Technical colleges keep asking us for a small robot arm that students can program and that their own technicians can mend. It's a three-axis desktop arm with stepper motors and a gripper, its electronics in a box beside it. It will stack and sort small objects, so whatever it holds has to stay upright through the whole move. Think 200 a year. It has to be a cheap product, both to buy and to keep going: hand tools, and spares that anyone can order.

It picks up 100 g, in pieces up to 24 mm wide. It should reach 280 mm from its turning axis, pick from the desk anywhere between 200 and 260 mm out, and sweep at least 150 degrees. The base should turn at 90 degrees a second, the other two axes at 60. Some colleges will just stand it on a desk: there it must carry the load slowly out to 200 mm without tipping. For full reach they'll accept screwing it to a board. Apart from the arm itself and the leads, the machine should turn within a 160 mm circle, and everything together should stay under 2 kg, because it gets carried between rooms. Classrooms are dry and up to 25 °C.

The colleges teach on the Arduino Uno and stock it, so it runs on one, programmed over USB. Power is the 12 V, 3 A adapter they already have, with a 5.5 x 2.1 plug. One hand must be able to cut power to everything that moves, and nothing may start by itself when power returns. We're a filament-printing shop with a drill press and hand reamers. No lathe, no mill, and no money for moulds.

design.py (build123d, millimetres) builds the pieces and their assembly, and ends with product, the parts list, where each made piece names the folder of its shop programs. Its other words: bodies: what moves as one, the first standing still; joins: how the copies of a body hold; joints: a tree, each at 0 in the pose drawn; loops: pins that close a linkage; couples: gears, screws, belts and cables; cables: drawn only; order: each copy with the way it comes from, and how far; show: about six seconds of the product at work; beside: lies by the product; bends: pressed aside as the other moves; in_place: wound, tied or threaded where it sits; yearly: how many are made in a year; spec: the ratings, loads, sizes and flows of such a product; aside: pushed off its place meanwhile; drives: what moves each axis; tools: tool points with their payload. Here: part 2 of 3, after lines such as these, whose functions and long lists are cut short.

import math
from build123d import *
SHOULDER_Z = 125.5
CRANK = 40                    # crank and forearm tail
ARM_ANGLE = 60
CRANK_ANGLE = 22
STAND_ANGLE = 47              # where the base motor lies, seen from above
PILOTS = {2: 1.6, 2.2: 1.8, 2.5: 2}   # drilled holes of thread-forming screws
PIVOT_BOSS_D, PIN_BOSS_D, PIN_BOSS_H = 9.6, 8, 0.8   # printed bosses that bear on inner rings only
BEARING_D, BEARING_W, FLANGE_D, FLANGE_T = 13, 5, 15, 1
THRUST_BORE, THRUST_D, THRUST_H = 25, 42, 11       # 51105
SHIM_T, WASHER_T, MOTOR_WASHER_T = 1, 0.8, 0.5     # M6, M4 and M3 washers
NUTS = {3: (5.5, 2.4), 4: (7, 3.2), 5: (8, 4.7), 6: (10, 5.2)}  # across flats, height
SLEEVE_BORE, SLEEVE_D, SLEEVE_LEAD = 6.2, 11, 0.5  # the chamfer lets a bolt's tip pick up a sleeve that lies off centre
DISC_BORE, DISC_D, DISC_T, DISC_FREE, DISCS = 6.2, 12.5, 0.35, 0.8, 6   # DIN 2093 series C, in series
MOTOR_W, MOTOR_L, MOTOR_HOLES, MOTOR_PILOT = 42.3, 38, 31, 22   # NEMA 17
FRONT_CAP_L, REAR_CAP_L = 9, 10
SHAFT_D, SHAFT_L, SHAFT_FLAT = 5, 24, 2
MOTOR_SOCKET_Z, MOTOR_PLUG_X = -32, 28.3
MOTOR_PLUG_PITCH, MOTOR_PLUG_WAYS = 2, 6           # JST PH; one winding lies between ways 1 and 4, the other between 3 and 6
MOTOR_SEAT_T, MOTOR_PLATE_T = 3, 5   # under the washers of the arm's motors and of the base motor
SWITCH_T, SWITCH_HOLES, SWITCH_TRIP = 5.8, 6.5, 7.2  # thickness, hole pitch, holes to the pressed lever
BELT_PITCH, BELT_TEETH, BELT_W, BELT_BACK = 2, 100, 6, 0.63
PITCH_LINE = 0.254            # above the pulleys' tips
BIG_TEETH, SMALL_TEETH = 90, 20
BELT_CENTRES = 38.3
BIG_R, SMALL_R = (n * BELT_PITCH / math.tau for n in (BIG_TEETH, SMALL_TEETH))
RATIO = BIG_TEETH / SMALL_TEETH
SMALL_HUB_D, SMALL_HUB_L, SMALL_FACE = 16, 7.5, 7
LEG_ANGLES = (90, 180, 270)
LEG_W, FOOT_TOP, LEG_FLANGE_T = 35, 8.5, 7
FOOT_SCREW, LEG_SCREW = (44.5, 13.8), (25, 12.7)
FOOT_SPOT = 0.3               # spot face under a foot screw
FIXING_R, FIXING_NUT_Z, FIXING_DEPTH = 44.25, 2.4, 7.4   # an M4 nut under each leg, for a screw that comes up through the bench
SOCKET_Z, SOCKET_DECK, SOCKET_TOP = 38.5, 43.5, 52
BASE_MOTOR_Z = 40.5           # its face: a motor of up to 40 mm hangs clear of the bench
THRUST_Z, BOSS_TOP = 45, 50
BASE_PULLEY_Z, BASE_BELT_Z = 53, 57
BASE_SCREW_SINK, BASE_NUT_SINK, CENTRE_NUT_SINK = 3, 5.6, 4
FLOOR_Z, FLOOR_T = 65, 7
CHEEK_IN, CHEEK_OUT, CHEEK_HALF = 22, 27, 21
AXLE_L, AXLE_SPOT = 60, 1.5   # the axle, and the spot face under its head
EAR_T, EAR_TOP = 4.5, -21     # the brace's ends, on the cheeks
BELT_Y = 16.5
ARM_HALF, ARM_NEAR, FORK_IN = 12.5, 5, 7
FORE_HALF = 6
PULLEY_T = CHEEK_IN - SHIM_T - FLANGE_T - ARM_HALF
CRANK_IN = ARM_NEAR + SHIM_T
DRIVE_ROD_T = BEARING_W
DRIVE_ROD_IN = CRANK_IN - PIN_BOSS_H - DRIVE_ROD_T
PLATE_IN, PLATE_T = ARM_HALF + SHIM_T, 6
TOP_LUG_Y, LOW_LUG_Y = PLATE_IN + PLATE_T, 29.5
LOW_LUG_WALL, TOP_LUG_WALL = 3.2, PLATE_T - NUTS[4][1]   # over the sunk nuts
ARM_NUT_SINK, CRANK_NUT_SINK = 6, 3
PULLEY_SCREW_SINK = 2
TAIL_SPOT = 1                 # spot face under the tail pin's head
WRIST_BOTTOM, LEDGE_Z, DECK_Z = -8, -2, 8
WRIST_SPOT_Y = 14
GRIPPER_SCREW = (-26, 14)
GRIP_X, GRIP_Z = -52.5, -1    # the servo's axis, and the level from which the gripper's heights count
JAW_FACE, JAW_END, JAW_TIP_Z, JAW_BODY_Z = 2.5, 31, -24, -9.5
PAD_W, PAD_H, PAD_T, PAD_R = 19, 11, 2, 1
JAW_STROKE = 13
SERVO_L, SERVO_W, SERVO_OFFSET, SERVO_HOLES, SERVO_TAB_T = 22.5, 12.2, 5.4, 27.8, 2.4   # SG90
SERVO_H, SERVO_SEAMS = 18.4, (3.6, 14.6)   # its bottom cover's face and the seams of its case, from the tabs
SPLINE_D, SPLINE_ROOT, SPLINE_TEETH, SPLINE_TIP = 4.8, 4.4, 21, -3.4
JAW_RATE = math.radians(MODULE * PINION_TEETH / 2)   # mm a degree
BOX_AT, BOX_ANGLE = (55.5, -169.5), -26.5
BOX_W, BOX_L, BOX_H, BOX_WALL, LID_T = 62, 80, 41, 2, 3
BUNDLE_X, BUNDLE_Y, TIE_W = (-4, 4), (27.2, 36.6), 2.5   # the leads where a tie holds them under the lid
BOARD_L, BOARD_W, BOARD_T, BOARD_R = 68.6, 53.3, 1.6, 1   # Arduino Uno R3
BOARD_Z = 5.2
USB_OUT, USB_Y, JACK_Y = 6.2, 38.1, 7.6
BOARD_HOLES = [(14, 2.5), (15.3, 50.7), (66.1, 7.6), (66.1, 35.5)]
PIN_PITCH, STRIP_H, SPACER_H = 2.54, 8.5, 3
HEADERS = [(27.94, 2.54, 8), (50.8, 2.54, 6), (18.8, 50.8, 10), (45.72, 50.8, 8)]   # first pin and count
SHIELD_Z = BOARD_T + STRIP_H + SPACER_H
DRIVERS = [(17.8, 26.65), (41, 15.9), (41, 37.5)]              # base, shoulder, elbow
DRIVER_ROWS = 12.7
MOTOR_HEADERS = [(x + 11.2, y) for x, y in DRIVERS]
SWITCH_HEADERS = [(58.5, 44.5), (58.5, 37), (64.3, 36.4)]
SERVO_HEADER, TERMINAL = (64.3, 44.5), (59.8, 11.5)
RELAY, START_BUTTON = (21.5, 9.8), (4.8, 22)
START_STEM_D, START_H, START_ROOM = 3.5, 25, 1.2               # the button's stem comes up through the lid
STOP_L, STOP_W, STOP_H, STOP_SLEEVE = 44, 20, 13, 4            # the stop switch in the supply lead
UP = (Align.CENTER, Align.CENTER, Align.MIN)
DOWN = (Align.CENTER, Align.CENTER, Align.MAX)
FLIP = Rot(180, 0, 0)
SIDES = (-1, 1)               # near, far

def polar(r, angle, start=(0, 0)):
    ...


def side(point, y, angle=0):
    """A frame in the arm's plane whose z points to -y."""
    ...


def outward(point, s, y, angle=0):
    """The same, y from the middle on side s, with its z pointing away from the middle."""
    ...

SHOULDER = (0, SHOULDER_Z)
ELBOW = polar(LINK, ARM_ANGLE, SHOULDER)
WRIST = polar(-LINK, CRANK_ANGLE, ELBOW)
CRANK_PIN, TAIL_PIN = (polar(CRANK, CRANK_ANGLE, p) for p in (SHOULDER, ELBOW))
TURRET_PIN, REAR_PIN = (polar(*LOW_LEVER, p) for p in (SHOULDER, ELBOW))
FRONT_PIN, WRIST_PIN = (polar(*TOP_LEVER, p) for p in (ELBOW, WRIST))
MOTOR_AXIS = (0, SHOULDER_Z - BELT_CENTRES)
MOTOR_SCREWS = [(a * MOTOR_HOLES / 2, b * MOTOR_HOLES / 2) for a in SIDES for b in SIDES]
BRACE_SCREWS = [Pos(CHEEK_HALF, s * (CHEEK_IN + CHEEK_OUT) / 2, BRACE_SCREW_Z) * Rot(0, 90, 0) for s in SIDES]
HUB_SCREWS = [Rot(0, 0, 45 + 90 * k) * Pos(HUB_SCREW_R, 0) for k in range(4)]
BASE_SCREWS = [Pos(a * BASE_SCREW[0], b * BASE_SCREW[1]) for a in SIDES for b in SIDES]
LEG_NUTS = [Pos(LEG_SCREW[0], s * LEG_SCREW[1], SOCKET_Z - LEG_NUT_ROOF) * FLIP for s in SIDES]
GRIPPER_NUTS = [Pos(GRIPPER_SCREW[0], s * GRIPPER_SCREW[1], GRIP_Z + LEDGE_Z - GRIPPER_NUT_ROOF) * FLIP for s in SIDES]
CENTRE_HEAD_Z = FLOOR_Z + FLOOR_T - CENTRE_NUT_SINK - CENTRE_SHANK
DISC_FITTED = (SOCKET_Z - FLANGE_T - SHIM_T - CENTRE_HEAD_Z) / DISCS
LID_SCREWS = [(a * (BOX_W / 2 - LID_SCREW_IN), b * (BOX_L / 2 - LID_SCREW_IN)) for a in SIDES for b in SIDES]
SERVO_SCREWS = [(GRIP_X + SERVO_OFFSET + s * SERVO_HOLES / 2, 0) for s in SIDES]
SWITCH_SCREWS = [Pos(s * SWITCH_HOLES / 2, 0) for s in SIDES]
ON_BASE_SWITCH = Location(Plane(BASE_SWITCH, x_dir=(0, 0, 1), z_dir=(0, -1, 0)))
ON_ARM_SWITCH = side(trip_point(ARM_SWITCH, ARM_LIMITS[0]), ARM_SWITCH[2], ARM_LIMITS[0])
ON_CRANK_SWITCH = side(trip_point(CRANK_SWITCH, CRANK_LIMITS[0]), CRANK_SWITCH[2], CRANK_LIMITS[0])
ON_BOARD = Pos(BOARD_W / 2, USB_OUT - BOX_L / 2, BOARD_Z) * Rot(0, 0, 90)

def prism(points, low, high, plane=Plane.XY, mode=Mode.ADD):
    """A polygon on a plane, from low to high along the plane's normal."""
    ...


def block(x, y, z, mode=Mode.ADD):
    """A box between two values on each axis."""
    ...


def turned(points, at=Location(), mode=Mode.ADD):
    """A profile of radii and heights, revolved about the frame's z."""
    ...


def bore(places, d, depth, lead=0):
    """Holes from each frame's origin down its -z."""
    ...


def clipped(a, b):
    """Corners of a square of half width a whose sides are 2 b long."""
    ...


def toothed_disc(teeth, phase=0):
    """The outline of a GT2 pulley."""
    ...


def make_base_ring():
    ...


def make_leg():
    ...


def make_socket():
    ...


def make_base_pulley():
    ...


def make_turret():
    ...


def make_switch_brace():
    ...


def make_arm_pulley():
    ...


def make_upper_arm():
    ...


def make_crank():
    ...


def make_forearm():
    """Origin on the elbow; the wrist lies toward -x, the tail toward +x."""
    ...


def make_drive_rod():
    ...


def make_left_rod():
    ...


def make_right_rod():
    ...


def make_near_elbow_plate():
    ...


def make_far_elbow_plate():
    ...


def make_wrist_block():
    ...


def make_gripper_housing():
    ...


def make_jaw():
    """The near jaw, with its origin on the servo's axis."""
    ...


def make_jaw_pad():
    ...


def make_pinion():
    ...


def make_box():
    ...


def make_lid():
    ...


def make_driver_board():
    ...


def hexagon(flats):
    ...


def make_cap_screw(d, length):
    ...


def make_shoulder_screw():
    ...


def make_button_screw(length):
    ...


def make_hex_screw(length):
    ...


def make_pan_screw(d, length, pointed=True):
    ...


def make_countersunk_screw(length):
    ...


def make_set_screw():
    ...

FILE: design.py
def make_nut(d, lock=False):
    flats, high = NUTS[d]
    r, edge, top = flats / 2, 0.062 * flats, high + {3: 1.6, 5: 1.5}.get(d, 1.8)
    with BuildPart() as nut:
        prism(hexagon(flats), 0, high)
        turned([(0, 0), (r, 0), (r + 2.5 * edge, 2 * edge), (r + 2.5 * edge, high - 2 * edge), (r, high), (0, high)], mode=Mode.INTERSECT)
        if lock:
            turned([(0, high), (0.47 * flats, high), (0.47 * flats, high + 1), (0.4 * flats, top), (0, top)])
        bore([FLIP], d, 10)
    return nut.part


def make_washer(hole, d, thickness):
    with BuildPart() as washer:
        turned([(hole / 2, 0), (d / 2, 0), (d / 2, thickness), (hole / 2, thickness)])
    return washer.part


def make_sleeve(length):
    a, b, c = SLEEVE_BORE / 2, SLEEVE_D / 2, SLEEVE_LEAD
    with BuildPart() as sleeve:
        turned([(a, c), (a + c, 0), (b - c, 0), (b, c), (b, length - c), (b - c, length), (a + c, length), (a, length - c)])
    return sleeve.part


def make_disc_spring():
    """Pressed to its fitted height, with its inner edge on z = 0."""
    with BuildPart() as disc:
        turned([(DISC_BORE / 2, 0), (DISC_D / 2, DISC_FITTED - DISC_T), (DISC_D / 2, DISC_FITTED), (DISC_BORE / 2, DISC_T)])
    return disc.part


def raceway(r, play):
    return [(r - deep, s * (wide + play) - BEARING_W / 2) for deep, wide, s in ((0, 1, -1), (0.45, 0.6, -1), (0.45, 0.6, 1), (0, 1, 1))]


def make_inner_ring(hole, d):
    with BuildPart() as ring:
        turned([(hole / 2, -BEARING_W), (d / 2, -BEARING_W), *raceway(d / 2, 0.05), (d / 2, 0), (hole / 2, 0)])
    return ring.part


def make_outer_ring(inner, land):
    """With its flange's face on z = 0, its row of balls and both shields."""
    a, b, r, w = inner / 2 + 0.05, land / 2, BEARING_D / 2, BEARING_W
    with BuildPart() as ring:
        turned([(a, -0.3), (b, -0.3), (b, 0), (FLANGE_D / 2, 0), (FLANGE_D / 2, -FLANGE_T), (r, -FLANGE_T), (r, 0.3 - w), (r - 0.3, -w), (b, -w), (b, 0.3 - w), (a, 0.3 - w), *raceway(a, 0)])
    return ring.part


def make_thrust_race():
    """The housing washer with the ball cage."""
    with BuildPart() as race:
        turned([(THRUST_BORE / 2 + 0.5, 0), (THRUST_D / 2, 0), (THRUST_D / 2, 3.2), (THRUST_BORE / 2 + 0.5, 3.2)])
        turned([(13.4, 4.9), (20.1, 4.9), (20.1, 6.1), (13.4, 6.1)])
        with Locations((0, 0, 5.2)), PolarLocations(16.75, 15):
            Sphere(2.6)
    return race.part


def make_thrust_washer():
    with BuildPart() as washer:
        turned([(THRUST_BORE / 2, THRUST_H - 3.2), (THRUST_D / 2, THRUST_H - 3.2), (THRUST_D / 2, THRUST_H), (THRUST_BORE / 2, THRUST_H)])
    return washer.part


# ---------------------------------------------------------------- bought: drives. A motor's face is z = 0, its socket on +x
def motor_cap(low, high):
    with BuildPart() as cap:
        prism(clipped(MOTOR_W / 2, MOTOR_W / 2 - 3.6), low, high)
        fillet(cap.edges().filter_by(Axis.Z), 3)
        chamfer(cap.faces().filter_by(Axis.Z).edges(), 0.4)
    return cap.part


def make_motor_front_cap():
    with BuildPart() as cap:
        add(motor_cap(-FRONT_CAP_L, 0))
        Cylinder(MOTOR_PILOT / 2, 2, align=UP)
        turned([(0, 2), (4.5, 2), (4.5, 0), (8, 0), (8, -5), (18, -5), (18, -FRONT_CAP_L), (0, -FRONT_CAP_L)], mode=Mode.SUBTRACT)
        bore([Pos(*p) for p in MOTOR_SCREWS], 3, FRONT_CAP_L)
    return cap.part


def make_motor_stator():
    low, high = REAR_CAP_L - MOTOR_L, -FRONT_CAP_L
    with BuildPart() as stator:
        with BuildSketch(Plane.XY.offset(low)):
            Polygon(*clipped(MOTOR_W / 2 - 0.2, 14.3), align=None)
            Circle(17.8, mode=Mode.SUBTRACT)
            with PolarLocations(14.7, 8):
                Rectangle(7.6, 4)
            Circle(11.15, mode=Mode.SUBTRACT)
            with Locations(*MOTOR_SCREWS):
                Circle(1.6, mode=Mode.SUBTRACT)
        extrude(amount=high - low)
    return stator.part


def make_motor_winding():
    low, high = REAR_CAP_L - MOTOR_L, -FRONT_CAP_L
    with BuildPart() as winding:
        with Locations((0, 0, (low + high) / 2)), PolarLocations(14.7, 8):
            Box(4.4, 8.6, high - low + 5)
            Box(4.4, 4, high - low, mode=Mode.SUBTRACT)
        turned([(14, low - 3), (16, low - 3), (16, low - 2), (14, low - 2)])
    return winding.part


def make_motor_rear_cap():
    back = Pos(0, 0, -MOTOR_L) * FLIP
    with BuildPart() as cap:
        add(motor_cap(-MOTOR_L, REAR_CAP_L - MOTOR_L))
        block((MOTOR_W / 2 - 1, MOTOR_W / 2 + 4.2), (-8, 8), (-MOTOR_L, MOTOR_SOCKET_Z - 2.6))
        turned([(0, 0), (4.3, 0), (4.3, 1.5), (8, 1.5), (8, 6.5), (18, 6.5), (18, REAR_CAP_L), (0, REAR_CAP_L)], Pos(0, 0, -MOTOR_L), Mode.SUBTRACT)
        bore([back * Pos(*p) for p in MOTOR_SCREWS], 3.2, REAR_CAP_L)
        bore([back * Pos(*p) for p in MOTOR_SCREWS], 6.2, 2.5)
    return cap.part


def make_motor_rotor():
    with BuildPart() as rotor:
        r = SHAFT_D / 2
        turned([(0, 1 - MOTOR_L), (r, 1 - MOTOR_L), (r, 6.7 - MOTOR_L), (4, 6.7 - MOTOR_L), (4, -28), (11, -28), (11, -9), (4, -9), (4, -5.1), (r, -5.1),
                (r, SHAFT_L - 0.4), (r - 0.4, SHAFT_L), (0, SHAFT_L)])
        block((SHAFT_FLAT, r), (-r, r), (4, SHAFT_L), Mode.SUBTRACT)
    return rotor.part


def make_motor_socket():
    """JST PH, six ways, side entry."""
    x, z = MOTOR_W / 2, MOTOR_SOCKET_Z
    with BuildPart() as socket:
        block((x, x + 5.2), (-8, 8), (z - 2.6, z + 2.6))
        block((x + 1.5, x + 5.2), (-6.9, 6.9), (z - 1.8, z + 1.8), Mode.SUBTRACT)
        block((x + 1.5, x + 5.2), (-2, 2), (z, z + 2.6), Mode.SUBTRACT)
    return socket.part


def make_motor_plug():
    x, z = MOTOR_W / 2, MOTOR_SOCKET_Z
    with BuildPart() as plug:
        block((x + 1.5, MOTOR_PLUG_X), (-6.92, 6.92), (z - 1.8, z + 1.8))
        block((x + 2.5, MOTOR_PLUG_X), (-1.8, 1.8), (z, z + 2.4))
    return plug.part


def make_motor_pulley():
    """Its teeth are centred on z = 0, its hub lies toward +z."""
    r, face = SMALL_HUB_D / 2, SMALL_FACE / 2
    with BuildPart() as pulley:
        extrude(toothed_disc(SMALL_TEETH), amount=face, both=True)
        turned([(0, -face - 1.5), (r, -face - 1.5), (r, -face), (0, -face)])
        turned([(0, face), (r, face), (r, face + SMALL_HUB_L - 0.4), (r - 0.4, face + SMALL_HUB_L), (0, face + SMALL_HUB_L)])
        bore([Pos(0, 0, face + SMALL_HUB_L)], SHAFT_D + 0.03, 20, 0.3)
        bore([set_screw_place(a, r) for a in (0, 90)], 3, r)
    return pulley.part


def set_screw_place(angle, r):
    return Rot(0, 0, angle) * Pos(r, 0, (SMALL_FACE + SMALL_HUB_L) / 2) * Rot(0, 90, 0)


def make_belt():
    """Round the large pulley at the origin and the small one on +x."""
    wrap = math.degrees(math.acos((BIG_R - SMALL_R) / BELT_CENTRES))

    def loop(offset):
        big, small = ([polar(r + offset, a, (x, 0)) for a in angles] for r, x, angles in ((BIG_R, 0, (180, -wrap, wrap)), (SMALL_R, BELT_CENTRES, (-wrap, 0, wrap))))
        return Wire([Edge.make_three_point_arc(big[0], polar(BIG_R + offset, 270), big[1]), Edge.make_line(big[1], small[0]), Edge.make_three_point_arc(*small),
                     Edge.make_line(small[2], big[2]), Edge.make_three_point_arc(big[2], polar(BIG_R + offset, 90), big[0])])

    line = loop(0)
    with BuildPart() as belt:
        with BuildSketch():
            add(Face(loop(BELT_BACK - PITCH_LINE), [loop(-PITCH_LINE)]))
            with Locations(*[line @ (k / BELT_TEETH) + (line % (k / BELT_TEETH)).rotate(Axis.Z, 90) * 0.42 for k in range(BELT_TEETH)]):
                Circle(0.53)
        extrude(amount=BELT_W / 2, both=True)
    return belt.part


def make_servo_case():
    """On its head, with the origin on its shaft."""
    x, y = (SERVO_OFFSET - SERVO_L / 2, SERVO_OFFSET + SERVO_L / 2), (-SERVO_W / 2, SERVO_W / 2)
    with BuildPart() as case:
        block(x, y, (DECK_Z - 4.2, DECK_Z + SERVO_H))
        fillet(case.edges().filter_by(Axis.Z) + case.faces().sort_by(Axis.Z)[-1].edges(), 0.7)
        with BuildSketch(*[Plane.XY.offset(DECK_Z + z) for z in SERVO_SEAMS]), Locations((SERVO_OFFSET, 0)):
            Rectangle(SERVO_L, SERVO_W)
            RectangleRounded(SERVO_L - 0.6, SERVO_W - 0.6, 0.4, mode=Mode.SUBTRACT)
        extrude(amount=0.3, mode=Mode.SUBTRACT)
        with Locations((SERVO_OFFSET, 0, DECK_Z + SERVO_H - 0.8)), GridLocations(SERVO_L - 4.4, SERVO_W - 4.4, 2, 2):  # the cover's screws
            Cylinder(1.3, 0.8, align=UP, mode=Mode.SUBTRACT)
            Cone(1, 0.7, 0.6, align=UP)
        block((x[0] - 4.8, x[1] + 4.8), y, (DECK_Z, DECK_Z + SERVO_TAB_T))
        with Locations((0, 0, DECK_Z - 4.2)):
            Cylinder(5.8, 4, align=DOWN)
            with Locations((6, 0)):
                Cylinder(2.6, 4, align=DOWN)
        bore([Pos(px - GRIP_X, py, DECK_Z + SERVO_TAB_T) for px, py in SERVO_SCREWS], 2.1, SERVO_TAB_T)
        turned([(0, -1), (SPLINE_D / 2 + 0.04, -1), (SPLINE_D / 2 + 0.04, 1.45), (4.7, 1.45), (4.7, 4.05), (0, 4.05)], mode=Mode.SUBTRACT)
    return case.part


def make_servo_output():
    with BuildPart() as output:
        turned([(0, 0), (SPLINE_D / 2, 0), (SPLINE_D / 2, 1.5), (4.6, 1.5), (4.6, 4), (0, 4)])
        prism([polar((SPLINE_D, SPLINE_ROOT)[k % 2] / 2, 180 * k / SPLINE_TEETH) for k in range(2 * SPLINE_TEETH)], SPLINE_TIP, 0)
        bore([Pos(0, 0, SPLINE_TIP) * FLIP], PILOTS[2], 2 - SPLINE_TIP)
    return output.part


def make_switch():
    with BuildPart() as switch:
        block((-6.4, 6.4), (-1.5, 5), (0, SWITCH_T))
        block((-2.4, -1.2), (5, 5.7), (1.5, SWITCH_T - 1.5))
        for x in (-5.1, 0, 5.1):
            block((x - 0.45, x + 0.45), (-4.5, -1.5), (SWITCH_T / 2 - 0.25, SWITCH_T / 2 + 0.25))
        bore([p * FLIP for p in SWITCH_SCREWS], 2.1, SWITCH_T)
    return switch.part


def make_switch_lever():
    with BuildPart() as lever:
        prism([(-6, 5), (-5, 5), (8, 8.2), (7.9, 8.5), (-5.1, 5.3), (-6, 5.3)], 0.9, SWITCH_T - 0.9)
    return lever.part


# ---------------------------------------------------------------- bought: electronics. Boards lie in the Uno's frame, its USB end on x = 0
def make_controller():
    with BuildPart() as board:
        prism([(0, 0), (66, 0), (66, 2.5), (BOARD_L, 5.1), (BOARD_L, 37.9), (66, 40.4), (66, 51.8), (64.5, BOARD_W), (0, BOARD_W)], 0, BOARD_T)
        bore([Pos(*p, BOARD_T) for p in BOARD_HOLES], 3.2, BOARD_T)
    return board.part


def make_socket_strip(count):
    with BuildPart() as strip:
        block((-PIN_PITCH / 2, (count - 0.5) * PIN_PITCH), (-1.25, 1.25), (0, STRIP_H))
        bore([Pos(k * PIN_PITCH, 0, STRIP_H) for k in range(count)], 0.68, 6.5)
    return strip.part


def make_pin_strip(count):
    """It hangs under z = 0."""
    with BuildPart() as strip:
        block((-PIN_PITCH / 2, (count - 0.5) * PIN_PITCH), (-1.25, 1.25), (-SPACER_H, 0))
        with Locations(*[(k * PIN_PITCH, 0, -SPACER_H) for k in range(count)]):
            Cylinder(0.35, 6, align=DOWN)
    return strip.part


def make_chip():
    with BuildPart() as chip:
        Box(35.5, 8, 5, align=UP)
    return chip.part


def make_usb_shell():
    with BuildPart() as shell:
        block((-USB_OUT, 10), (-6, 6), (0, 10.9))
        prism([(-4.2, 1.5), (4.2, 1.5), (4.2, 7.6), (2.6, 9.3), (-2.6, 9.3), (-4.2, 7.6)], -USB_OUT, 3, Plane.YZ, Mode.SUBTRACT)  # USB type B
    return shell.part


def make_usb_tongue():
    with BuildPart() as tongue:
        block((0.6 - USB_OUT, 3), (-2.8, 2.8), (3.8, 7))
    return tongue.part


def make_barrel_socket():
    with BuildPart() as socket:
        block((-1.8, 11.4), (-4.5, 4.5), (0, 11))
        bore([Pos(-1.8, 0, 6.5) * Rot(0, -90, 0)], 6.4, 10.2)  # for a 5.5 x 2.1 plug
    return socket.part


def make_barrel_pin():
    with BuildPart() as pin:
        turned([(0, 0), (0.6, 0), (1, -0.6), (1, -9), (0, -9)], Pos(-0.6, 0, 6.5) * Rot(0, -90, 0))
    return pin.part


def make_driver():
    """A4988 module; z = 0 is the top of its sockets."""
    with BuildPart() as driver:
        with Locations((0, 0, 2.5)):
            Box(15.2, 20.3, BOARD_T, align=UP)
        with Locations((0, 0, 2.5 + BOARD_T)):
            Box(5, 5, 0.9, align=UP)
            with Locations((0, -8)):
                Cylinder(1.6, 1.2, align=UP)
        with GridLocations(DRIVER_ROWS, 0, 2, 1):
            Box(2.5, 20.3, 2.5, align=UP)
        with GridLocations(DRIVER_ROWS, PIN_PITCH, 2, 8):
            Cylinder(0.35, 6, align=DOWN)
    return driver.part


def make_heat_sink():
    with BuildPart() as sink:
        Box(8.8, 8.8, 5, align=UP)
        with Locations((0, 0, 1.2)), GridLocations(2, 0, 4, 1):
            Box(1.2, 8.8, 4, align=UP, mode=Mode.SUBTRACT)
    return sink.part


def make_header(ways, pitch):
    """A JST XH or PH header; its row lies along y."""
    half, deep, high = ((ways + 1) * pitch / 2, *((2.9, 7) if pitch > 2 else (2.25, 6)))
    with BuildPart() as header:
        block((-deep, deep), (-half, half), (0, high))
        block((0.7 - deep, deep - 0.7), (0.7 - half, half - 0.7), (1.5, high), Mode.SUBTRACT)
        block((-deep, 0), (-1, 1), (2.5, high), Mode.SUBTRACT)
    return header.part


def make_plug(ways, pitch):
    half, deep, high = ((ways + 1) * pitch / 2, *((2.9, 9.5) if pitch > 2 else (2.25, 8)))
    with BuildPart() as plug:
        block((0.7 - deep, deep - 0.7), (0.68 - half, half - 0.68), (1.5, high))
        block((-deep, 0), (-0.9, 0.9), (3, high))
    return plug.part


def make_terminal():
    with BuildPart() as terminal:
        block((-3.8, 3.8), (-5.1, 5.1), (0, 10))
        bore([Pos(0, s * PIN_PITCH, 10) for s in SIDES], 3.4, 2)
        bore([Pos(3.8, s * PIN_PITCH, 3.5) * Rot(0, 90, 0) for s in SIDES], 3, 5)
    return terminal.part


def make_relay():
    with BuildPart() as relay:
        Box(17.5, 6.5, 12.5, align=UP)
    return relay.part


def make_start_button():
    with BuildPart() as button:
        Box(6, 6, 3.5, align=UP)
        Cylinder(START_STEM_D / 2, START_H, align=UP)
    return button.part


def make_stop_switch():
    """A cord switch that lies on the bench; its leads leave along x"""
    with BuildPart() as switch:
        with BuildSketch():
            RectangleRounded(STOP_L, STOP_W, 6)
        extrude(amount=STOP_H)
        fillet(switch.faces().sort_by(Axis.Z)[-1].edges(), 2)
        with Locations((0, 0, STOP_H / 2)):
            Cylinder(3, STOP_L + 2 * STOP_SLEEVE, rotation=(0, 90, 0))
        block((-8, 8), (-5, 5), (STOP_H - 3, STOP_H), Mode.SUBTRACT)
    return switch.part


def make_stop_rocker():
    with BuildPart() as rocker:
        prism([(-8, STOP_H - 3), (8, STOP_H - 3), (8, STOP_H + 3.5), (0, STOP_H + 1.2), (-8, STOP_H + 0.8)], -5, 5, Plane.XZ)
    return rocker.part


def make_servo_coupling():
    """The servo's plug in the shroud of its extension lead; it hangs under z = 0."""
    with BuildPart() as coupling:
        block((-3.9, 3.9), (-1.3, 1.3), (-5, 0))
        block((-5.2, 5.2), (-2, 2), (-23, -5))
        block((-3.9, 3.9), (-1.3, 1.3), (-30, -23))
    return coupling.part


def make_cable_tie():
    """Drawn tight round the leads; with its head it is wider than the lid's notch"""
    centre, size = (sum(BUNDLE_X) / 2, sum(BUNDLE_Y) / 2), (BUNDLE_X[1] - BUNDLE_X[0], BUNDLE_Y[1] - BUNDLE_Y[0])
    with BuildPart() as tie:
        with BuildSketch(), Locations(centre):
            RectangleRounded(size[0] + 2, size[1] + 2, 2)
            RectangleRounded(*size, 1, mode=Mode.SUBTRACT)
        extrude(amount=-TIE_W)
        block((BUNDLE_X[1] + 0.5, BUNDLE_X[1] + 5.5), (centre[1] - 2, centre[1] + 2.5), (-4, 0))
    return tie.part


def make_supply_socket():
    """An inline 5.5 x 2.1 socket; its lead leaves at z = 0."""
    with BuildPart() as socket:
        turned([(0, 0), (2.6, 0), (3.4, 10), (5.2, 13), (5.2, 36), (2.8, 36), (2.8, 26), (1, 26), (1, 35), (0, 35)])
    return socket.part


# ---------------------------------------------------------------- where each copy sits, and on which body
def sunk(face, depth):
    """The place of a nut on the floor of its pocket."""
    return face * Pos(0, 0, -depth) * Rot(0, 0, 30)


STAND, TURRET = Rot(0, 0, STAND_ANGLE), Pos(0, 0, SHOULDER_Z)
ARM, CRANK_AT, FOREARM = side(SHOULDER, 0, ARM_ANGLE), side(SHOULDER, 0, CRANK_ANGLE), side(ELBOW, 0, CRANK_ANGLE)
HAND = Pos(WRIST[0], 0, WRIST[1])
HOUSING = HAND * Pos(0, 0, GRIP_Z)
GRIP = HOUSING * Pos(GRIP_X, 0, 0)
BOX = Pos(*BOX_AT) * Rot(0, 0, BOX_ANGLE)
BOARD = BOX * ON_BOARD
BOARD_TOP, SHIELD = BOARD * Pos(0, 0, BOARD_T), BOARD * Pos(0, 0, SHIELD_Z)
SHIELD_TOP = SHIELD * Pos(0, 0, BOARD_T)
COUPLING = Pos(ELBOW[0] + 14, -15.5, ELBOW[1] - 20)
STOP_SWITCH = Pos(82, -100) * Rot(0, 0, 170)
SUPPLY_SOCKET = Pos(56, -76, 5.2) * Rot(0, 0, -5) * Rot(0, 90, 0)
NEAR_FAR = dict(zip(SIDES, ("near", "far")))

LEGS = [STAND * Rot(0, 0, a) for a in LEG_ANGLES]
FEET = [at * Pos(FOOT_SCREW[0], s * FOOT_SCREW[1]) for at in LEGS for s in SIDES]
LEG_TOPS = [at * Pos(LEG_SCREW[0], s * LEG_SCREW[1]) for at in LEGS for s in SIDES]
MOTORS = [("stand", STAND * Pos(BELT_CENTRES, 0, BASE_MOTOR_Z)), *[("turret", outward(MOTOR_AXIS, s, CHEEK_OUT) * FLIP) for s in (1, -1)]]
ROTORS = [(f"{axis} rotor", at) for axis, (_, at) in zip(("base", "shoulder", "elbow"), MOTORS)]
MOTOR_PULLEYS = [(body, at * lift) for (body, at), lift in zip(ROTORS, (Pos(0, 0, BASE_BELT_Z - BASE_MOTOR_Z) * FLIP, *2 * [Pos(0, 0, CHEEK_OUT - BELT_Y)]))]
ARM_PULLEYS = [("upper arm", outward(SHOULDER, 1, ARM_HALF, ARM_ANGLE)), ("crank", outward(SHOULDER, -1, ARM_HALF, CRANK_ANGLE + 90))]
SWITCHES = [("stand", STAND * ON_BASE_SWITCH), ("turret", TURRET * ON_ARM_SWITCH), ("turret", TURRET * ON_CRANK_SWITCH)]
JAWS = [("near jaw", GRIP), ("far jaw", GRIP * Rot(0, 0, 180))]
# Bearings: the body of the outer ring, that of the inner ring, and the flange's face
MAIN_BEARINGS = [("stand", "turret", Pos(0, 0, SOCKET_Z - FLANGE_T) * FLIP), ("stand", "turret", Pos(0, 0, BOSS_TOP + FLANGE_T)),
                 ("upper arm", "turret", outward(SHOULDER, 1, CHEEK_IN - SHIM_T)), ("upper arm", "turret", side(SHOULDER, -ARM_NEAR)),
                 ("crank", "turret", outward(SHOULDER, -1, CHEEK_IN - SHIM_T)), ("crank", "turret", side(SHOULDER, -CRANK_IN) * FLIP),
                 *[("forearm", inner, outward(p, s, FORE_HALF)) for inner, p in (("upper arm", ELBOW), ("wrist", WRIST)) for s in SIDES],
                 *[(f"{NEAR_FAR[s]} plate", "upper arm", outward(ELBOW, s, PLATE_IN + BEARING_W)) for s in SIDES]]
# Pins of the levelling rods: the rod, the body of the lug, the lug's outer face, and the distance to its nut
PINS = [pin for s, n in NEAR_FAR.items() for pin in (
    (f"{n} lower rod", "turret", outward(TURRET_PIN, s, LOW_LUG_Y), LOW_LUG_WALL), (f"{n} lower rod", f"{n} plate", outward(REAR_PIN, s, LOW_LUG_Y), LOW_LUG_WALL),
    (f"{n} upper rod", f"{n} plate", outward(FRONT_PIN, s, TOP_LUG_Y), TOP_LUG_WALL), (f"{n} upper rod", "wrist", outward(WRIST_PIN, s, TOP_LUG_Y), TOP_LUG_WALL))]
ROD_BEARINGS = [*[(rod_body, lug, at * Pos(0, 0, PIN_BOSS_H + BEARING_W)) for rod_body, lug, at, _ in PINS],
                *[("drive rod", body, side(p, -DRIVE_ROD_IN) * FLIP) for body, p in (("crank", CRANK_PIN), ("forearm", TAIL_PIN))]]
# Sleeves between the inner rings, so that the bolts of shoulder, elbow and wrist are not drawn tight through the balls
SPACERS = {CHEEK_IN - SHIM_T + ARM_NEAR - 2 * BEARING_W: [("turret", outward(SHOULDER, 1, BEARING_W - ARM_NEAR))],
           CHEEK_IN - SHIM_T - CRANK_IN - 2 * BEARING_W: [("turret", outward(SHOULDER, -1, CRANK_IN + BEARING_W))],
           2 * (FORE_HALF - BEARING_W): [(body, side(p, FORE_HALF - BEARING_W)) for body, p in (("upper arm", ELBOW), ("wrist", WRIST))]}
ARM_SPACER, CRANK_SPACER, FORE_SPACER = SPACERS
# Motor screws. Those that lie behind a large pulley have hexagon heads, so that a spanner sets the belt from the side
MOTOR_FIXINGS = [(body, at * Pos(*p, MOTOR_SEAT_T if body == "turret" else MOTOR_PLATE_T)) for body, at in MOTORS for p in MOTOR_SCREWS]
MOTOR_SCREW_KINDS = ["Base motor screw" if body == "stand" else "Upper motor screw" if at.position.Z > MOTOR_AXIS[1] else "Lower motor screw" for body, at in MOTOR_FIXINGS]
lower_rod = lambda s: (f"{NEAR_FAR[s]} lower rod", outward(TURRET_PIN, s, LOW_LUG_Y + PIN_BOSS_H, ARM_ANGLE))
upper_rod = lambda s: (f"{NEAR_FAR[s]} upper rod", outward(WRIST_PIN, s, TOP_LUG_Y + PIN_BOSS_H, CRANK_ANGLE))
on = lambda body, *places: [(body, at) for at in places]
on_board = lambda frame, *points: on("stand", *[frame * Pos(*p) for p in points])

strips = lambda frame, count: on_board(frame, *[(x, y) for x, y, n in HEADERS if n == count])

PLACES = {
    "Base ring": on("stand", STAND),
    "Leg": on("stand", *LEGS),
    "Socket": on("stand", STAND),
    "Base pulley": on("turret", Pos(0, 0, BASE_PULLEY_Z)),
    "Turret": on("turret", TURRET),
    "Switch brace": on("turret", TURRET),
    "Arm pulley": ARM_PULLEYS,
    "Upper arm": on("upper arm", ARM),
    "Crank": on("crank", CRANK_AT),
    "Forearm": on("forearm", FOREARM),
    "Drive rod": on("drive rod", side(CRANK_PIN, -DRIVE_ROD_IN - DRIVE_ROD_T, ARM_ANGLE) * FLIP),
    "Left rod": [upper_rod(-1), lower_rod(1)],
    "Right rod": [lower_rod(-1), upper_rod(1)],
    "Near elbow plate": on("near plate", outward(ELBOW, -1, PLATE_IN)),
    "Far elbow plate": on("far plate", outward(ELBOW, 1, PLATE_IN)),
    "Wrist block": on("wrist", HAND),
    "Gripper housing": on("wrist", HOUSING),
    "Jaw": JAWS,
    "Jaw pad": [(body, at * side((0, JAW_TIP_Z + 1 + PAD_H / 2), PAD_T - JAW_FACE)) for body, at in JAWS],
    "Pinion": on("pinion", GRIP),
    "Box": on("stand", BOX),
    "Lid": on("stand", BOX * Pos(0, 0, BOX_H)),
    "Driver board": on("stand", SHIELD),
    "Motor front cap": MOTORS, "Motor stator": MOTORS, "Motor winding": MOTORS, "Motor rear cap": MOTORS, "Motor socket": MOTORS, "Motor plug": MOTORS,
    "Motor bearing": [(body, at * Pos(0, 0, z)) for body, at in MOTORS for z in (-5, 1.5 - MOTOR_L)],
    "Motor tie screw": [(body, at * Pos(*p, 2.5 - MOTOR_L) * FLIP) for body, at in MOTORS for p in MOTOR_SCREWS],
    "Motor rotor": ROTORS,
    "Motor pulley": MOTOR_PULLEYS,
    "Set screw": [(body, at * set_screw_place(a, r + 5)) for body, at in MOTOR_PULLEYS for a, r in ((0, SHAFT_FLAT), (90, SHAFT_D / 2))],
    "Belt": [("stand", STAND * Pos(0, 0, BASE_BELT_Z)), *on("turret", *[side(SHOULDER, s * BELT_Y, -90) for s in (1, -1)])],
    "Servo case": on("wrist", GRIP),
    "Servo output": on("pinion", GRIP),
    "Servo coupling": on("near plate", COUPLING),
    "Home switch": SWITCHES, "Switch lever": SWITCHES,
    "Thrust race": on("stand", Pos(0, 0, THRUST_Z)),
    "Thrust washer": on("turret", Pos(0, 0, THRUST_Z)),
    "F686 outer ring": [(outer, at) for outer, _, at in MAIN_BEARINGS],
    "F686 inner ring": [(inner, at) for _, inner, at in MAIN_BEARINGS],
    "F624 outer ring": [(outer, at) for outer, _, at in ROD_BEARINGS],
    "F624 inner ring": [(inner, at) for _, inner, at in ROD_BEARINGS],
    # The centre bolt's nut is run down onto its shoulder, so the discs alone load the base: 130 N, and 100 to 145 N if the prints stray or creep
    # by 0.4. The 51105 needs 90 N to stay shut at full reach, the lower F686 bears 220 N along its axis, and the upper one floats
    "Centre bolt": on("turret", Pos(0, 0, CENTRE_HEAD_Z) * FLIP),
    "Disc spring": on("turret", *[Pos(0, 0, CENTRE_HEAD_Z + (k + k % 2) * DISC_FITTED) * (FLIP if k % 2 else Location()) for k in range(DISCS)]),
    "Lock nut M5": on("turret", sunk(Pos(0, 0, FLOOR_Z + FLOOR_T), CENTRE_NUT_SINK)),
    "Shoulder axle": on("turret", outward(SHOULDER, 1, CHEEK_OUT - AXLE_SPOT)),
    "Elbow bolt": on("upper arm", outward(ELBOW, 1, PLATE_IN + BEARING_W)),
    "Wrist bolt": on("wrist", outward(WRIST, 1, WRIST_SPOT_Y)),
    "Lock nut M6": [("turret", outward(SHOULDER, -1, CHEEK_OUT)), ("upper arm", outward(ELBOW, -1, PLATE_IN + BEARING_W)), ("wrist", sunk(outward(WRIST, -1, WRIST_SPOT_Y), 0))],
    "Washer M6": [("turret", side(SHOULDER, -ARM_NEAR)), *on("upper arm", *[outward(ELBOW, s, ARM_HALF) for s in SIDES]), ("turret", Pos(0, 0, SOCKET_Z - FLANGE_T) * FLIP)],
    **{f"Spacer {length:g}": spots for length, spots in SPACERS.items()},
    "Washer M4": [*[(lug, at * Pos(0, 0, PIN_BOSS_H + BEARING_W)) for _, lug, at, _ in PINS], ("crank", side(CRANK_PIN, -DRIVE_ROD_IN) * FLIP)],
    "Screw M4x16": [*[(lug, at * Pos(0, 0, PIN_BOSS_H + BEARING_W + WASHER_T)) for _, lug, at, _ in PINS], ("forearm", outward(TAIL_PIN, 1, FORE_HALF - TAIL_SPOT)),
                    ("crank", side(CRANK_PIN, WASHER_T - DRIVE_ROD_IN) * FLIP), *on("stand", *[at * Pos(0, 0, SOCKET_DECK) for at in LEG_TOPS])],
    "Screw M4x8": on("stand", *[at * Pos(0, 0, FOOT_TOP - FOOT_SPOT) for at in FEET]),
    "Nut M4": on("stand", *[sunk(at * FLIP, NUTS[4][1]) for at in FEET], *[leg * at for leg in LEGS for at in LEG_NUTS],
                 *[sunk(leg * Pos(FIXING_R, 0, FIXING_NUT_Z), 0) for leg in LEGS]),
    "Lock nut M4": [*[(lug, sunk(at * FLIP, -depth)) for _, lug, at, depth in PINS],
                    ("forearm", side(TAIL_PIN, -DRIVE_ROD_IN - DRIVE_ROD_T)), ("crank", sunk(CRANK_AT * Pos(CRANK, 0, ARM_HALF), NUTS[4][1]))],
    "Washer M3": MOTOR_FIXINGS,
    **{name: [(body, at * Pos(0, 0, MOTOR_WASHER_T)) for (body, at), kind in zip(MOTOR_FIXINGS, MOTOR_SCREW_KINDS) if kind == name] for name in dict.fromkeys(MOTOR_SCREW_KINDS)},
    "Screw M3x12": [*on("turret", *[Pos(0, 0, FLOOR_Z + FLOOR_T - BASE_SCREW_SINK) * p for p in BASE_SCREWS]),
                    *on("crank", *[ARM_PULLEYS[1][1] * p * Pos(0, 0, PULLEY_T - PULLEY_SCREW_SINK) for p in HUB_SCREWS])],
    "Screw M3x20": [*on("upper arm", *[ARM_PULLEYS[0][1] * p * Pos(0, 0, PULLEY_T - PULLEY_SCREW_SINK) for p in HUB_SCREWS]),
                    *on("wrist", *[HOUSING * Pos(GRIPPER_SCREW[0], s * GRIPPER_SCREW[1], DECK_Z) for s in SIDES])],
    "Lock nut M3": on("turret", *[sunk(Pos(0, 0, THRUST_Z + THRUST_H) * p * FLIP, BASE_NUT_SINK) for p in BASE_SCREWS]),
    "Nut M3": [*on("upper arm", *[sunk(ARM * Pos(0, 0, ARM_NEAR) * p, ARM_NUT_SINK) for p in HUB_SCREWS]),
               *on("crank", *[sunk(CRANK_AT * Pos(0, 0, CRANK_IN) * FLIP * p, CRANK_NUT_SINK) for p in HUB_SCREWS]),
               *on("wrist", *[HAND * at for at in GRIPPER_NUTS])],
    "Brace screw": on("turret", *[TURRET * p * Pos(0, 0, EAR_T) for p in BRACE_SCREWS]),
    "Switch screw": [(body, at * p * head) for (body, at), head in zip(SWITCHES, (Pos(0, 0, SWITCH_T), FLIP, Pos(0, 0, SWITCH_T))) for p in SWITCH_SCREWS],
    "Servo screw": on("wrist", *[HOUSING * Pos(*p, DECK_Z + SERVO_TAB_T) for p in SERVO_SCREWS]),
    "Pinion screw": on("pinion", GRIP * Pos(0, 0, SPLINE_TIP - 2) * FLIP),
    "Lid screw": on_board(BOX * Pos(0, 0, BOX_H + LID_T), *LID_SCREWS),
    "Board screw": on_board(BOARD_TOP, *BOARD_HOLES),
    "Controller": on("stand", BOARD),
    "Controller chip": on_board(BOARD_TOP, (46, 16.5)),
    "USB shell": on_board(BOARD_TOP, (0, USB_Y)), "USB tongue": on_board(BOARD_TOP, (0, USB_Y)),
    "Barrel socket": on_board(BOARD_TOP, (0, JACK_Y)), "Barrel pin": on_board(BOARD_TOP, (0, JACK_Y)),
    **{f"Controller strip {n}": strips(BOARD_TOP, n) for n in (6, 8, 10)},
    **{f"Pin strip {n}": strips(SHIELD, n) for n in (6, 8, 10)},
    "Driver socket": on("stand", *[SHIELD_TOP * Pos(x + s * DRIVER_ROWS / 2, y - 3.5 * PIN_PITCH) * Rot(0, 0, 90) for x, y in DRIVERS for s in SIDES]),
    "Driver": on_board(SHIELD_TOP * Pos(0, 0, STRIP_H), *DRIVERS),
    "Heat sink": on_board(SHIELD_TOP * Pos(0, 0, STRIP_H + 5), *DRIVERS),
    "Motor header": on_board(SHIELD_TOP, *MOTOR_HEADERS), "Motor lead plug": on_board(SHIELD_TOP, *MOTOR_HEADERS),
    "Switch header": on_board(SHIELD_TOP, *SWITCH_HEADERS), "Switch lead plug": on_board(SHIELD_TOP, *SWITCH_HEADERS),
    "Servo header": on_board(SHIELD_TOP, SERVO_HEADER), "Servo lead plug": on_board(SHIELD_TOP, SERVO_HEADER),
    "Terminal": on_board(SHIELD_TOP, TERMINAL),
    "Relay": on_board(SHIELD_TOP, RELAY), "Start button": on_board(SHIELD_TOP, START_BUTTON),
    "Stop switch": on("stand", STOP_SWITCH), "Stop rocker": on("stand", STOP_SWITCH),
    "Cable tie": on("stand", BOX * Pos(0, 0, BOX_H)),
    "Supply socket": on("stand", SUPPLY_SOCKET),
}


def placed(name, piece):
    return [at * piece for _, at in PLACES[name]]


if __name__ == "__main__":
    assembly = Compound(children=[
        *placed("Base ring", make_base_ring()),  # Base ring
        *placed("Leg", make_leg()),  # Leg
        *placed("Socket", make_socket()),  # Socket
        *placed("Base pulley", make_base_pulley()),  # Base pulley
        *placed("Turret", make_turret()),  # Turret
        *placed("Switch brace", make_switch_brace()),  # Switch brace
        *placed("Arm pulley", make_arm_pulley()),  # Arm pulley
        *placed("Upper arm", make_upper_arm()),  # Upper arm
        *placed("Crank", make_crank()),  # Crank
        *placed("Forearm", make_forearm()),  # Forearm
        *placed("Drive rod", make_drive_rod()),  # Drive rod
        *placed("Left rod", make_left_rod()),  # Left rod
        *placed("Right rod", make_right_rod()),  # Right rod
        *placed("Near elbow plate", make_near_elbow_plate()),  # Near elbow plate
        *placed("Far elbow plate", make_far_elbow_plate()),  # Far elbow plate
        *placed("Wrist block", make_wrist_block()),  # Wrist block
        *placed("Gripper housing", make_gripper_housing()),  # Gripper housing
        *placed("Jaw", make_jaw()),  # Jaw
        *placed("Jaw pad", make_jaw_pad()),  # Jaw pad
        *placed("Pinion", make_pinion()),  # Pinion
        *placed("Box", make_box()),  # Box
        *placed("Lid", make_lid()),  # Lid
        *placed("Driver board", make_driver_board()),  # Driver board
        *placed("Motor front cap", make_motor_front_cap()),  # Motor front cap
        *placed("Motor stator", make_motor_stator()),  # Motor stator
        *placed("Motor winding", make_motor_winding()),  # Motor winding
        *placed("Motor rear cap", make_motor_rear_cap()),  # Motor rear cap
        *placed("Motor socket", make_motor_socket()),  # Motor socket
        *placed("Motor plug", make_motor_plug()),  # Motor plug
        *placed("Motor bearing", make_washer(SHAFT_D + 0.06, 16, 5)),  # Motor bearing
        *placed("Motor tie screw", make_pan_screw(3, 30, pointed=False)),  # Motor tie screw
        *placed("Motor rotor", make_motor_rotor()),  # Motor rotor
        *placed("Motor pulley", make_motor_pulley()),  # Motor pulley
        *placed("Set screw", make_set_screw()),  # Set screw
        *placed("Belt", make_belt()),  # Belt
        *placed("Servo case", make_servo_case()),  # Servo case
        *placed("Servo output", make_servo_output()),  # Servo output
        *placed("Servo coupling", make_servo_coupling()),  # Servo coupling
        *placed("Home switch", make_switch()),  # Home switch
        *placed("Switch lever", make_switch_lever()),  # Switch lever
        *placed("Thrust race", make_thrust_race()),  # Thrust race
        *placed("Thrust washer", make_thrust_washer()),  # Thrust washer
        *placed("F686 outer ring", make_outer_ring(8.2, 11.3)),  # F686 outer ring
        *placed("F686 inner ring", make_inner_ring(6, 8.2)),  # F686 inner ring
        *placed("F624 outer ring", make_outer_ring(6.9, 10.8)),  # F624 outer ring
        *placed("F624 inner ring", make_inner_ring(4, 6.9)),  # F624 inner ring
        *placed("Centre bolt", make_shoulder_screw()),  # Centre bolt
        *placed("Disc spring", make_disc_spring()),  # Disc spring
        *placed("Lock nut M5", make_nut(5, lock=True)),  # Lock nut M5
        *placed("Shoulder axle", make_cap_screw(6, AXLE_L)),  # Shoulder axle
        *placed("Elbow bolt", make_cap_screw(6, 45)),  # Elbow bolt
        *placed("Wrist bolt", make_cap_screw(6, 35)),  # Wrist bolt
        *placed("Lock nut M6", make_nut(6, lock=True)),  # Lock nut M6
        *placed("Washer M6", make_washer(6.1, 10, SHIM_T)),  # Washer M6
        *placed("Spacer 16", make_sleeve(ARM_SPACER)),  # Spacer 16
        *placed("Spacer 5", make_sleeve(CRANK_SPACER)),  # Spacer 5
        *placed("Spacer 2", make_sleeve(FORE_SPACER)),  # Spacer 2
        *placed("Washer M4", make_washer(4.3, 9, WASHER_T)),  # Washer M4
        *placed("Screw M4x16", make_cap_screw(4, 16)),  # Screw M4x16
        *placed("Screw M4x8", make_cap_screw(4, 8)),  # Screw M4x8
        *placed("Nut M4", make_nut(4)),  # Nut M4
        *placed("Lock nut M4", make_nut(4, lock=True)),  # Lock nut M4
        *placed("Washer M3", make_washer(3.2, 7, MOTOR_WASHER_T)),  # Washer M3
        *placed("Base motor screw", make_hex_screw(10)),  # Base motor screw
        *placed("Upper motor screw", make_hex_screw(8)),  # Upper motor screw
        *placed("Lower motor screw", make_button_screw(8)),  # Lower motor screw
        *placed("Screw M3x12", make_cap_screw(3, 12)),  # Screw M3x12
        *placed("Screw M3x20", make_cap_screw(3, 20)),  # Screw M3x20
        *placed("Lock nut M3", make_nut(3, lock=True)),  # Lock nut M3
        *placed("Nut M3", make_nut(3)),  # Nut M3
        *placed("Brace screw", make_pan_screw(2.5, 12)),  # Brace screw
        *placed("Switch screw", make_pan_screw(2, 10)),  # Switch screw
        *placed("Servo screw", make_pan_screw(2, 8)),  # Servo screw
        *placed("Pinion screw", make_pan_screw(2, 6.5)),  # Pinion screw
        *placed("Lid screw", make_countersunk_screw(10)),  # Lid screw
        *placed("Board screw", make_pan_screw(2.2, 6.5)),  # Board screw
        *placed("Controller", make_controller()),  # Controller
        *placed("Controller chip", make_chip()),  # Controller chip
        *placed("USB shell", make_usb_shell()),  # USB shell
        *placed("USB tongue", make_usb_tongue()),  # USB tongue
        *placed("Barrel socket", make_barrel_socket()),  # Barrel socket
        *placed("Barrel pin", make_barrel_pin()),  # Barrel pin
        *placed("Controller strip 6", make_socket_strip(6)),  # Controller strip 6
        *placed("Controller strip 8", make_socket_strip(8)),  # Controller strip 8
        *placed("Controller strip 10", make_socket_strip(10)),  # Controller strip 10
        *placed("Pin strip 6", make_pin_strip(6)),  # Pin strip 6
        *placed("Pin strip 8", make_pin_strip(8)),  # Pin strip 8
        *placed("Pin strip 10", make_pin_strip(10)),  # Pin strip 10
        *placed("Driver socket", make_socket_strip(8)),  # Driver socket
        *placed("Driver", make_driver()),  # Driver
        *placed("Heat sink", make_heat_sink()),  # Heat sink
        *placed("Motor header", make_header(4, 2.5)),  # Motor header
        *placed("Motor lead plug", make_plug(4, 2.5)),  # Motor lead plug
        *placed("Switch header", make_header(2, 2)),  # Switch header
        *placed("Switch lead plug", make_plug(2, 2)),  # Switch lead plug
        *placed("Servo header", make_header(3, 2)),  # Servo header
        *placed("Servo lead plug", make_plug(3, 2)),  # Servo lead plug
        *placed("Terminal", make_terminal()),  # Terminal
        *placed("Relay", make_relay()),  # Relay
        *placed("Start button", make_start_button()),  # Start button
        *placed("Stop switch", make_stop_switch()),  # Stop switch
        *placed("Stop rocker", make_stop_rocker()),  # Stop rocker
        *placed("Cable tie", make_cable_tie()),  # Cable tie
        *placed("Supply socket", make_supply_socket()),  # Supply socket
    ])


# ---------------------------------------------------------------- the product
def copies(name, *numbers):
    return [f"{name}-{n}" for n in numbers or range(1, len(PLACES[name]) + 1)]


def frame_of(copy):
    name, _, number = copy.rpartition("-")
    return PLACES[name][int(number) - 1][1]


def point(at, x=0, y=0, z=0):
    return [round(v, 4) for v in (at * Pos(x, y, z)).position]


def heading(at, x=0, y=0, z=1):
    return [round(v, 6) for v in (at * Pos(x, y, z)).position - at.position]


def put(name, *numbers, way=(0, 0, 1), travel=25):
    """One step for each copy, which comes from this way in its own frame."""
    return [{"put": [copy], "from": heading(frame_of(copy), *way), "travel": travel} for copy in copies(name, *numbers)]


def unit(*parts, way=(0, 0, 1), travel=25):
    return [{"put": list(parts), "from": heading(frame_of(parts[0]), *way), "travel": travel}]


def bearings(kind, *numbers):
    return [step for n in numbers for step in unit(f"{kind} outer ring-{n}", f"{kind} inner ring-{n}", travel=12)]


def bearing_pair(first, second, length, n=1):
    """The first F686 is pressed onto its flange, the second by both rings until it meets the sleeve."""
    sleeve = {"put": [f"Spacer {length:g}-{n}"], "from": heading(frame_of(f"F686 outer ring-{second}")), "travel": 25}
    return bearings("F686", first) + [sleeve] + bearings("F686", second)


def group(name, steps, way, travel):
    return [{"group": name, "steps": steps}, {"put": ["@" + name], "from": list(way), "travel": travel}]


def with_washer(screw, washer, travel):
    """A screw goes in with its washer already on it."""
    way = heading(frame_of(screw))
    return group(screw.lower(), unit(screw) + [{"put": [washer], "from": [-v for v in way], "travel": 20}], way, travel)


def motor_parts(n):
    return [*[f"Motor {part}-{n}" for part in ("front cap", "stator", "winding", "rear cap", "socket", "rotor")],
            *copies("Motor bearing", 2 * n - 1, 2 * n), *copies("Motor tie screw", *range(4 * n - 3, 4 * n + 1))]


def fit_motor(n):
    steps = unit(*motor_parts(n)) + put("Motor pulley", n, way=(0, 0, -1 if n == 1 else 1)) + put("Set screw", 2 * n - 1, 2 * n)
    kinds = MOTOR_SCREW_KINDS
    screws = [with_washer(f"{kinds[k]}-{kinds[:k + 1].count(kinds[k])}", f"Washer M3-{k + 1}", 12) for k in range(4 * n - 4, 4 * n)]
    return group(f"motor {n}", steps, heading(MOTORS[n - 1][1], z=-1), 40) + sum(screws, [])


def fit_switch(n):
    return unit(f"Home switch-{n}", f"Switch lever-{n}", way=((0, 0, 1), (0, 0, -1), (0, 1, 0))[n - 1]) + put("Switch screw", 2 * n - 1, 2 * n, travel=12)


def fit_rod(name, n, pins):
    bar = group(f"{name} {n}", put(name, n) + bearings("F624", *pins), heading(frame_of(f"{name}-{n}")), 20)
    return bar + [step for k in pins for step in with_washer(f"Screw M4x16-{k}", f"Washer M4-{k}", 25)]


def hinge(name, parent, child, at, axis=(0, -1, 0), **more):
    return {"name": name, "type": "hinge", "on": parent, "moves": child, "at": at, "axis": list(axis), **more}


def middle(p, y=0):
    return [p[0], y, p[1]]


def printed(material, finish, *names):
    return {name: {"folder": name.lower().replace(" ", "_"), "material": material, "finish": finish} for name in names}


def bought(name, finish, material, grams, **more):
    return {"bought": name, "finish": finish, "material": material, "grams": grams, **more}


def tapped(d, pitch, start, end):
    return {"male": False, "d": d, "pitch": pitch, "from": start, "to": end}


STEPPER = "stepper motor 17HS4401, NEMA 17, 1.7 A, 0.40 N m"
SERVO = "micro servo SG90, 5 V, 0.14 N m"
UNO = "controller board Arduino Uno R3"
LEVER_SWITCH = "lever microswitch KW10, 1 A"
CORD_SWITCH = "inline rocker switch for DC leads, 12 V 5 A"
STEEL, BLACK, WHITE, GREY = "stainless steel", "black plastic", "white plastic", "#727a85 plastic"
HOLDING_TORQUE, MOTOR_AMPS, DRIVER_AMPS = 0.40, 1.7, 1   # N m at the motor's rated current, and the drivers' setting (rms)
PULL_OUT = HOLDING_TORQUE * DRIVER_AMPS / MOTOR_AMPS * RATIO   # the most that a joint gives
STEP_MARGIN = 0.7   # the share of it that an axis without an encoder may use
GRIP_OPEN = round(JAW_STROKE / JAW_RATE)
FOLDED = ARM_ANGLE - CRANK_ANGLE
AXLE_BACK = {"Shoulder axle-1": [0, AXLE_L + AXLE_SPOT - CHEEK_OUT - CRANK_IN, 0]}   # drawn back until its tip just carries the shim between the two hubs
UNO_PARTS = [copy for name in PLACES if name.startswith(("Controller", "USB", "Barrel")) for copy in copies(name)]
SOLDERED = ["Driver socket", "Motor header", "Switch header", "Servo header", "Terminal", "Relay", "Start button"]
PIN_STRIPS = [f"Pin strip {n}" for n in (6, 8, 10)]
BEARING_SEATS = {
    "F686": ["Socket-1", "Socket-1", "Arm pulley-1", "Upper arm-1", "Arm pulley-2", "Crank-1", *4 * ["Forearm-1"], "Near elbow plate-1", "Far elbow plate-1"],
    "F624": [name for name in ("Right rod-1", "Left rod-1", "Left rod-2", "Right rod-2", "Drive rod-1") for _ in SIDES]}
BODIES = {"stand": []}
for piece_name, spots in PLACES.items():
    for (body_name, _), copy_name in zip(spots, copies(piece_name)):
        BODIES.setdefault(body_name, []).append(copy_name)


def lead(colours, d, path, twist=0):
    """Wires side by side. Each stop is a body and a point, and where it is fixed also its direction and the step from wire to wire.
    At each loose stop the lead turns about itself by the twist."""
    spots = [Vector(stop[1]) for stop in path]
    wires, across = [[] for _ in colours], Vector(path[0][3])
    for k, (body, _, *fixed) in enumerate(path):
        way = Vector(fixed[0]) if fixed else (spots[k + 1] - spots[k]).normalized() + (spots[k] - spots[k - 1]).normalized()
        way = way.normalized()
        if len(fixed) > 1:
            across = Vector(fixed[1]) * math.copysign(1, Vector(fixed[1]).dot(across))
        else:
            across = (across - way * across.dot(way)).normalized().rotate(Axis((0, 0, 0), way), twist) * d
        for n, wire in enumerate(wires):
            wire.append([body, [round(v, 2) for v in spots[k] + across * (n - (len(colours) - 1) / 2)], [round(v, 3) for v in way]])
    return [{"d": d, "finish": f"{colour} plastic", "through": wire} for colour, wire in zip(colours, wires)]


def stop(body, at, spot, *vectors):
    return (body, point(at, *spot), *[heading(at, *v) for v in vectors])


def loose(body, *spots):
    return [(body, spot) for spot in spots]


def into_box(d, notch, header, height, pitch):
    """Through the lid's notch and the tie, leaning toward its plug, across under the lid, and down into the plug."""
    plug = Vector(BOARD_W / 2 - header[1], header[0] + USB_OUT - BOX_L / 2, BOARD_Z + SHIELD_Z + BOARD_T + height)
    start, down = Vector(*notch, BOX_H - TIE_W / 2), Vector(0, 0, -1)
    run = Vector(plug.X - start.X, plug.Y - start.Y)
    way, r = run.normalized(), min(5.8, run.length / 2)
    over = [(start + way * r + down * 4, way), (plug - (way + down) * (r + 0.5), way)] if run.length > 20 else [(plug - way * r * 0.8 - down * 6.5, way + down * 0.5)]
    return [stop("stand", BOX, start - way * 1.5 - down * 9, down, (d, 0, 0)), stop("stand", BOX, start, down + way * 0.6, (d, 0, 0)),
            *[stop("stand", BOX, spot, course, (step, 0, 0)) for (spot, course), step in zip(over, ((d + pitch) / 2, pitch))], stop("stand", BOX, plug, down, (pitch, 0, 0))]


def motor_lead(n, slack, notch, twist=0):
    """The ribbon parts in front of the motor's plug, where its black wire crosses behind the green and the blue."""
    body, at = MOTORS[n - 1]
    plug = at * Pos(MOTOR_PLUG_X, 0, MOTOR_SOCKET_Z)
    start = stop(body, plug, (0, 0, 0), (1, 0, 0), (0, 1.3, 0))
    wires = lead(MOTOR_WIRES, 1.3, [start, *slack, *into_box(1.3, notch, MOTOR_HEADERS[n - 1], 9.5, 2.5)], twist)
    for wire, way in zip(wires, MOTOR_WIRES.values()):
        wire["through"][0][1] = point(plug, y=(way - (MOTOR_PLUG_WAYS + 1) / 2) * MOTOR_PLUG_PITCH)
    black = wires[-1]["through"]
    first, second = (Vector(spot) for _, spot, _ in black[:2])
    black.insert(1, list(stop(body, Pos((first + second) / 2), heading(plug), (second - first).normalized())))
    return wires


def switch_lead(n, slack, notch):
    body, at = SWITCHES[n - 1]
    start = stop(body, at, (-2.55, -4.5, SWITCH_T / 2), (0, -1, 0), (5.1, 0, 0))
    return lead(("black", "black"), 1.2, [start, *slack, *into_box(1.2, notch, SWITCH_HEADERS[n - 1], 8, 2)])


MOTOR_WIRES = {"#c8203c": 1, "#1c58c0": 4, "#12866c": 6, "black": 3}   # in the order of the header's pins, each with its way in the motor's plug
AT_ELBOW = Pos(ELBOW[0], 0, ELBOW[1])
CABLES = [
    *motor_lead(1, loose("stand", (59, 65, 10), (71, 67, 28), (84, 28, 48), (85, -40, 72), (78, -100, 78), (71, -128, 70)), (0, 30)),
    *motor_lead(2, [*loose("turret", (45, 52, 86), (64, 12, 72)),
                    *loose("stand", (96, -30, 40), (126, -45, 38), (137, -55, 61), (121, -62, 89), (91, -68, 95), (67, -75, 80), (69, -84, 54), (89, -90, 20), (113, -98, 5),
                           (130, -108, 18), (127, -116, 50), (107, -124, 72), (80, -134, 70))], (-0.3, 31.3)),
    *motor_lead(3, [*loose("turret", (44, -59, 85)),
                    *loose("stand", (84, -46, 46), (116, -64, 32), (159, -74, 18), (185, -84, 20), (186, -96, 35), (156, -108, 54), (112, -120, 66), (80, -135, 66))], (0.3, 28.7), twist=20),
    *switch_lead(1, [stop("stand", STAND, (54, 26, 53)),
                     *loose("stand", (52, 70, 46), (95, 72, 29), (174, 80, 17), (280, 100, 15), (400, 116, 4), (420, 76, 3), (360, 42, 5), (213, -10, 17), (120, -75, 43), (82, -116, 68))], (-2, 32.7)),
    *switch_lead(2, [*loose("turret", (43, 11, 119), (47, 10, 88)),
                     *loose("stand", (92, 0, 44), (139, -5, 24), (211, 0, 17), (307, 48, 8), (385, 60, 3), (400, 26, 3), (355, 2, 3), (256, -25, 3), (180, -45, 8), (118, -85, 33), (82, -122, 64))], (0.6, 32.7)),
    *switch_lead(3, [*loose("turret", (11, -7.6, 89), (18, -7.6, 83), (32, -9, 79), (58, -16, 69)),
                     *loose("stand", (118, -24, 75), (168, -28, 77), (203, -32, 43), (245, -36, 11), (303, -30, 6), (360, 6, 10), (312, 32, 6), (215, -20, 7), (145, -60, 7), (100, -102, 30),
                            (80, -123, 60))], (-2, 34.1)),
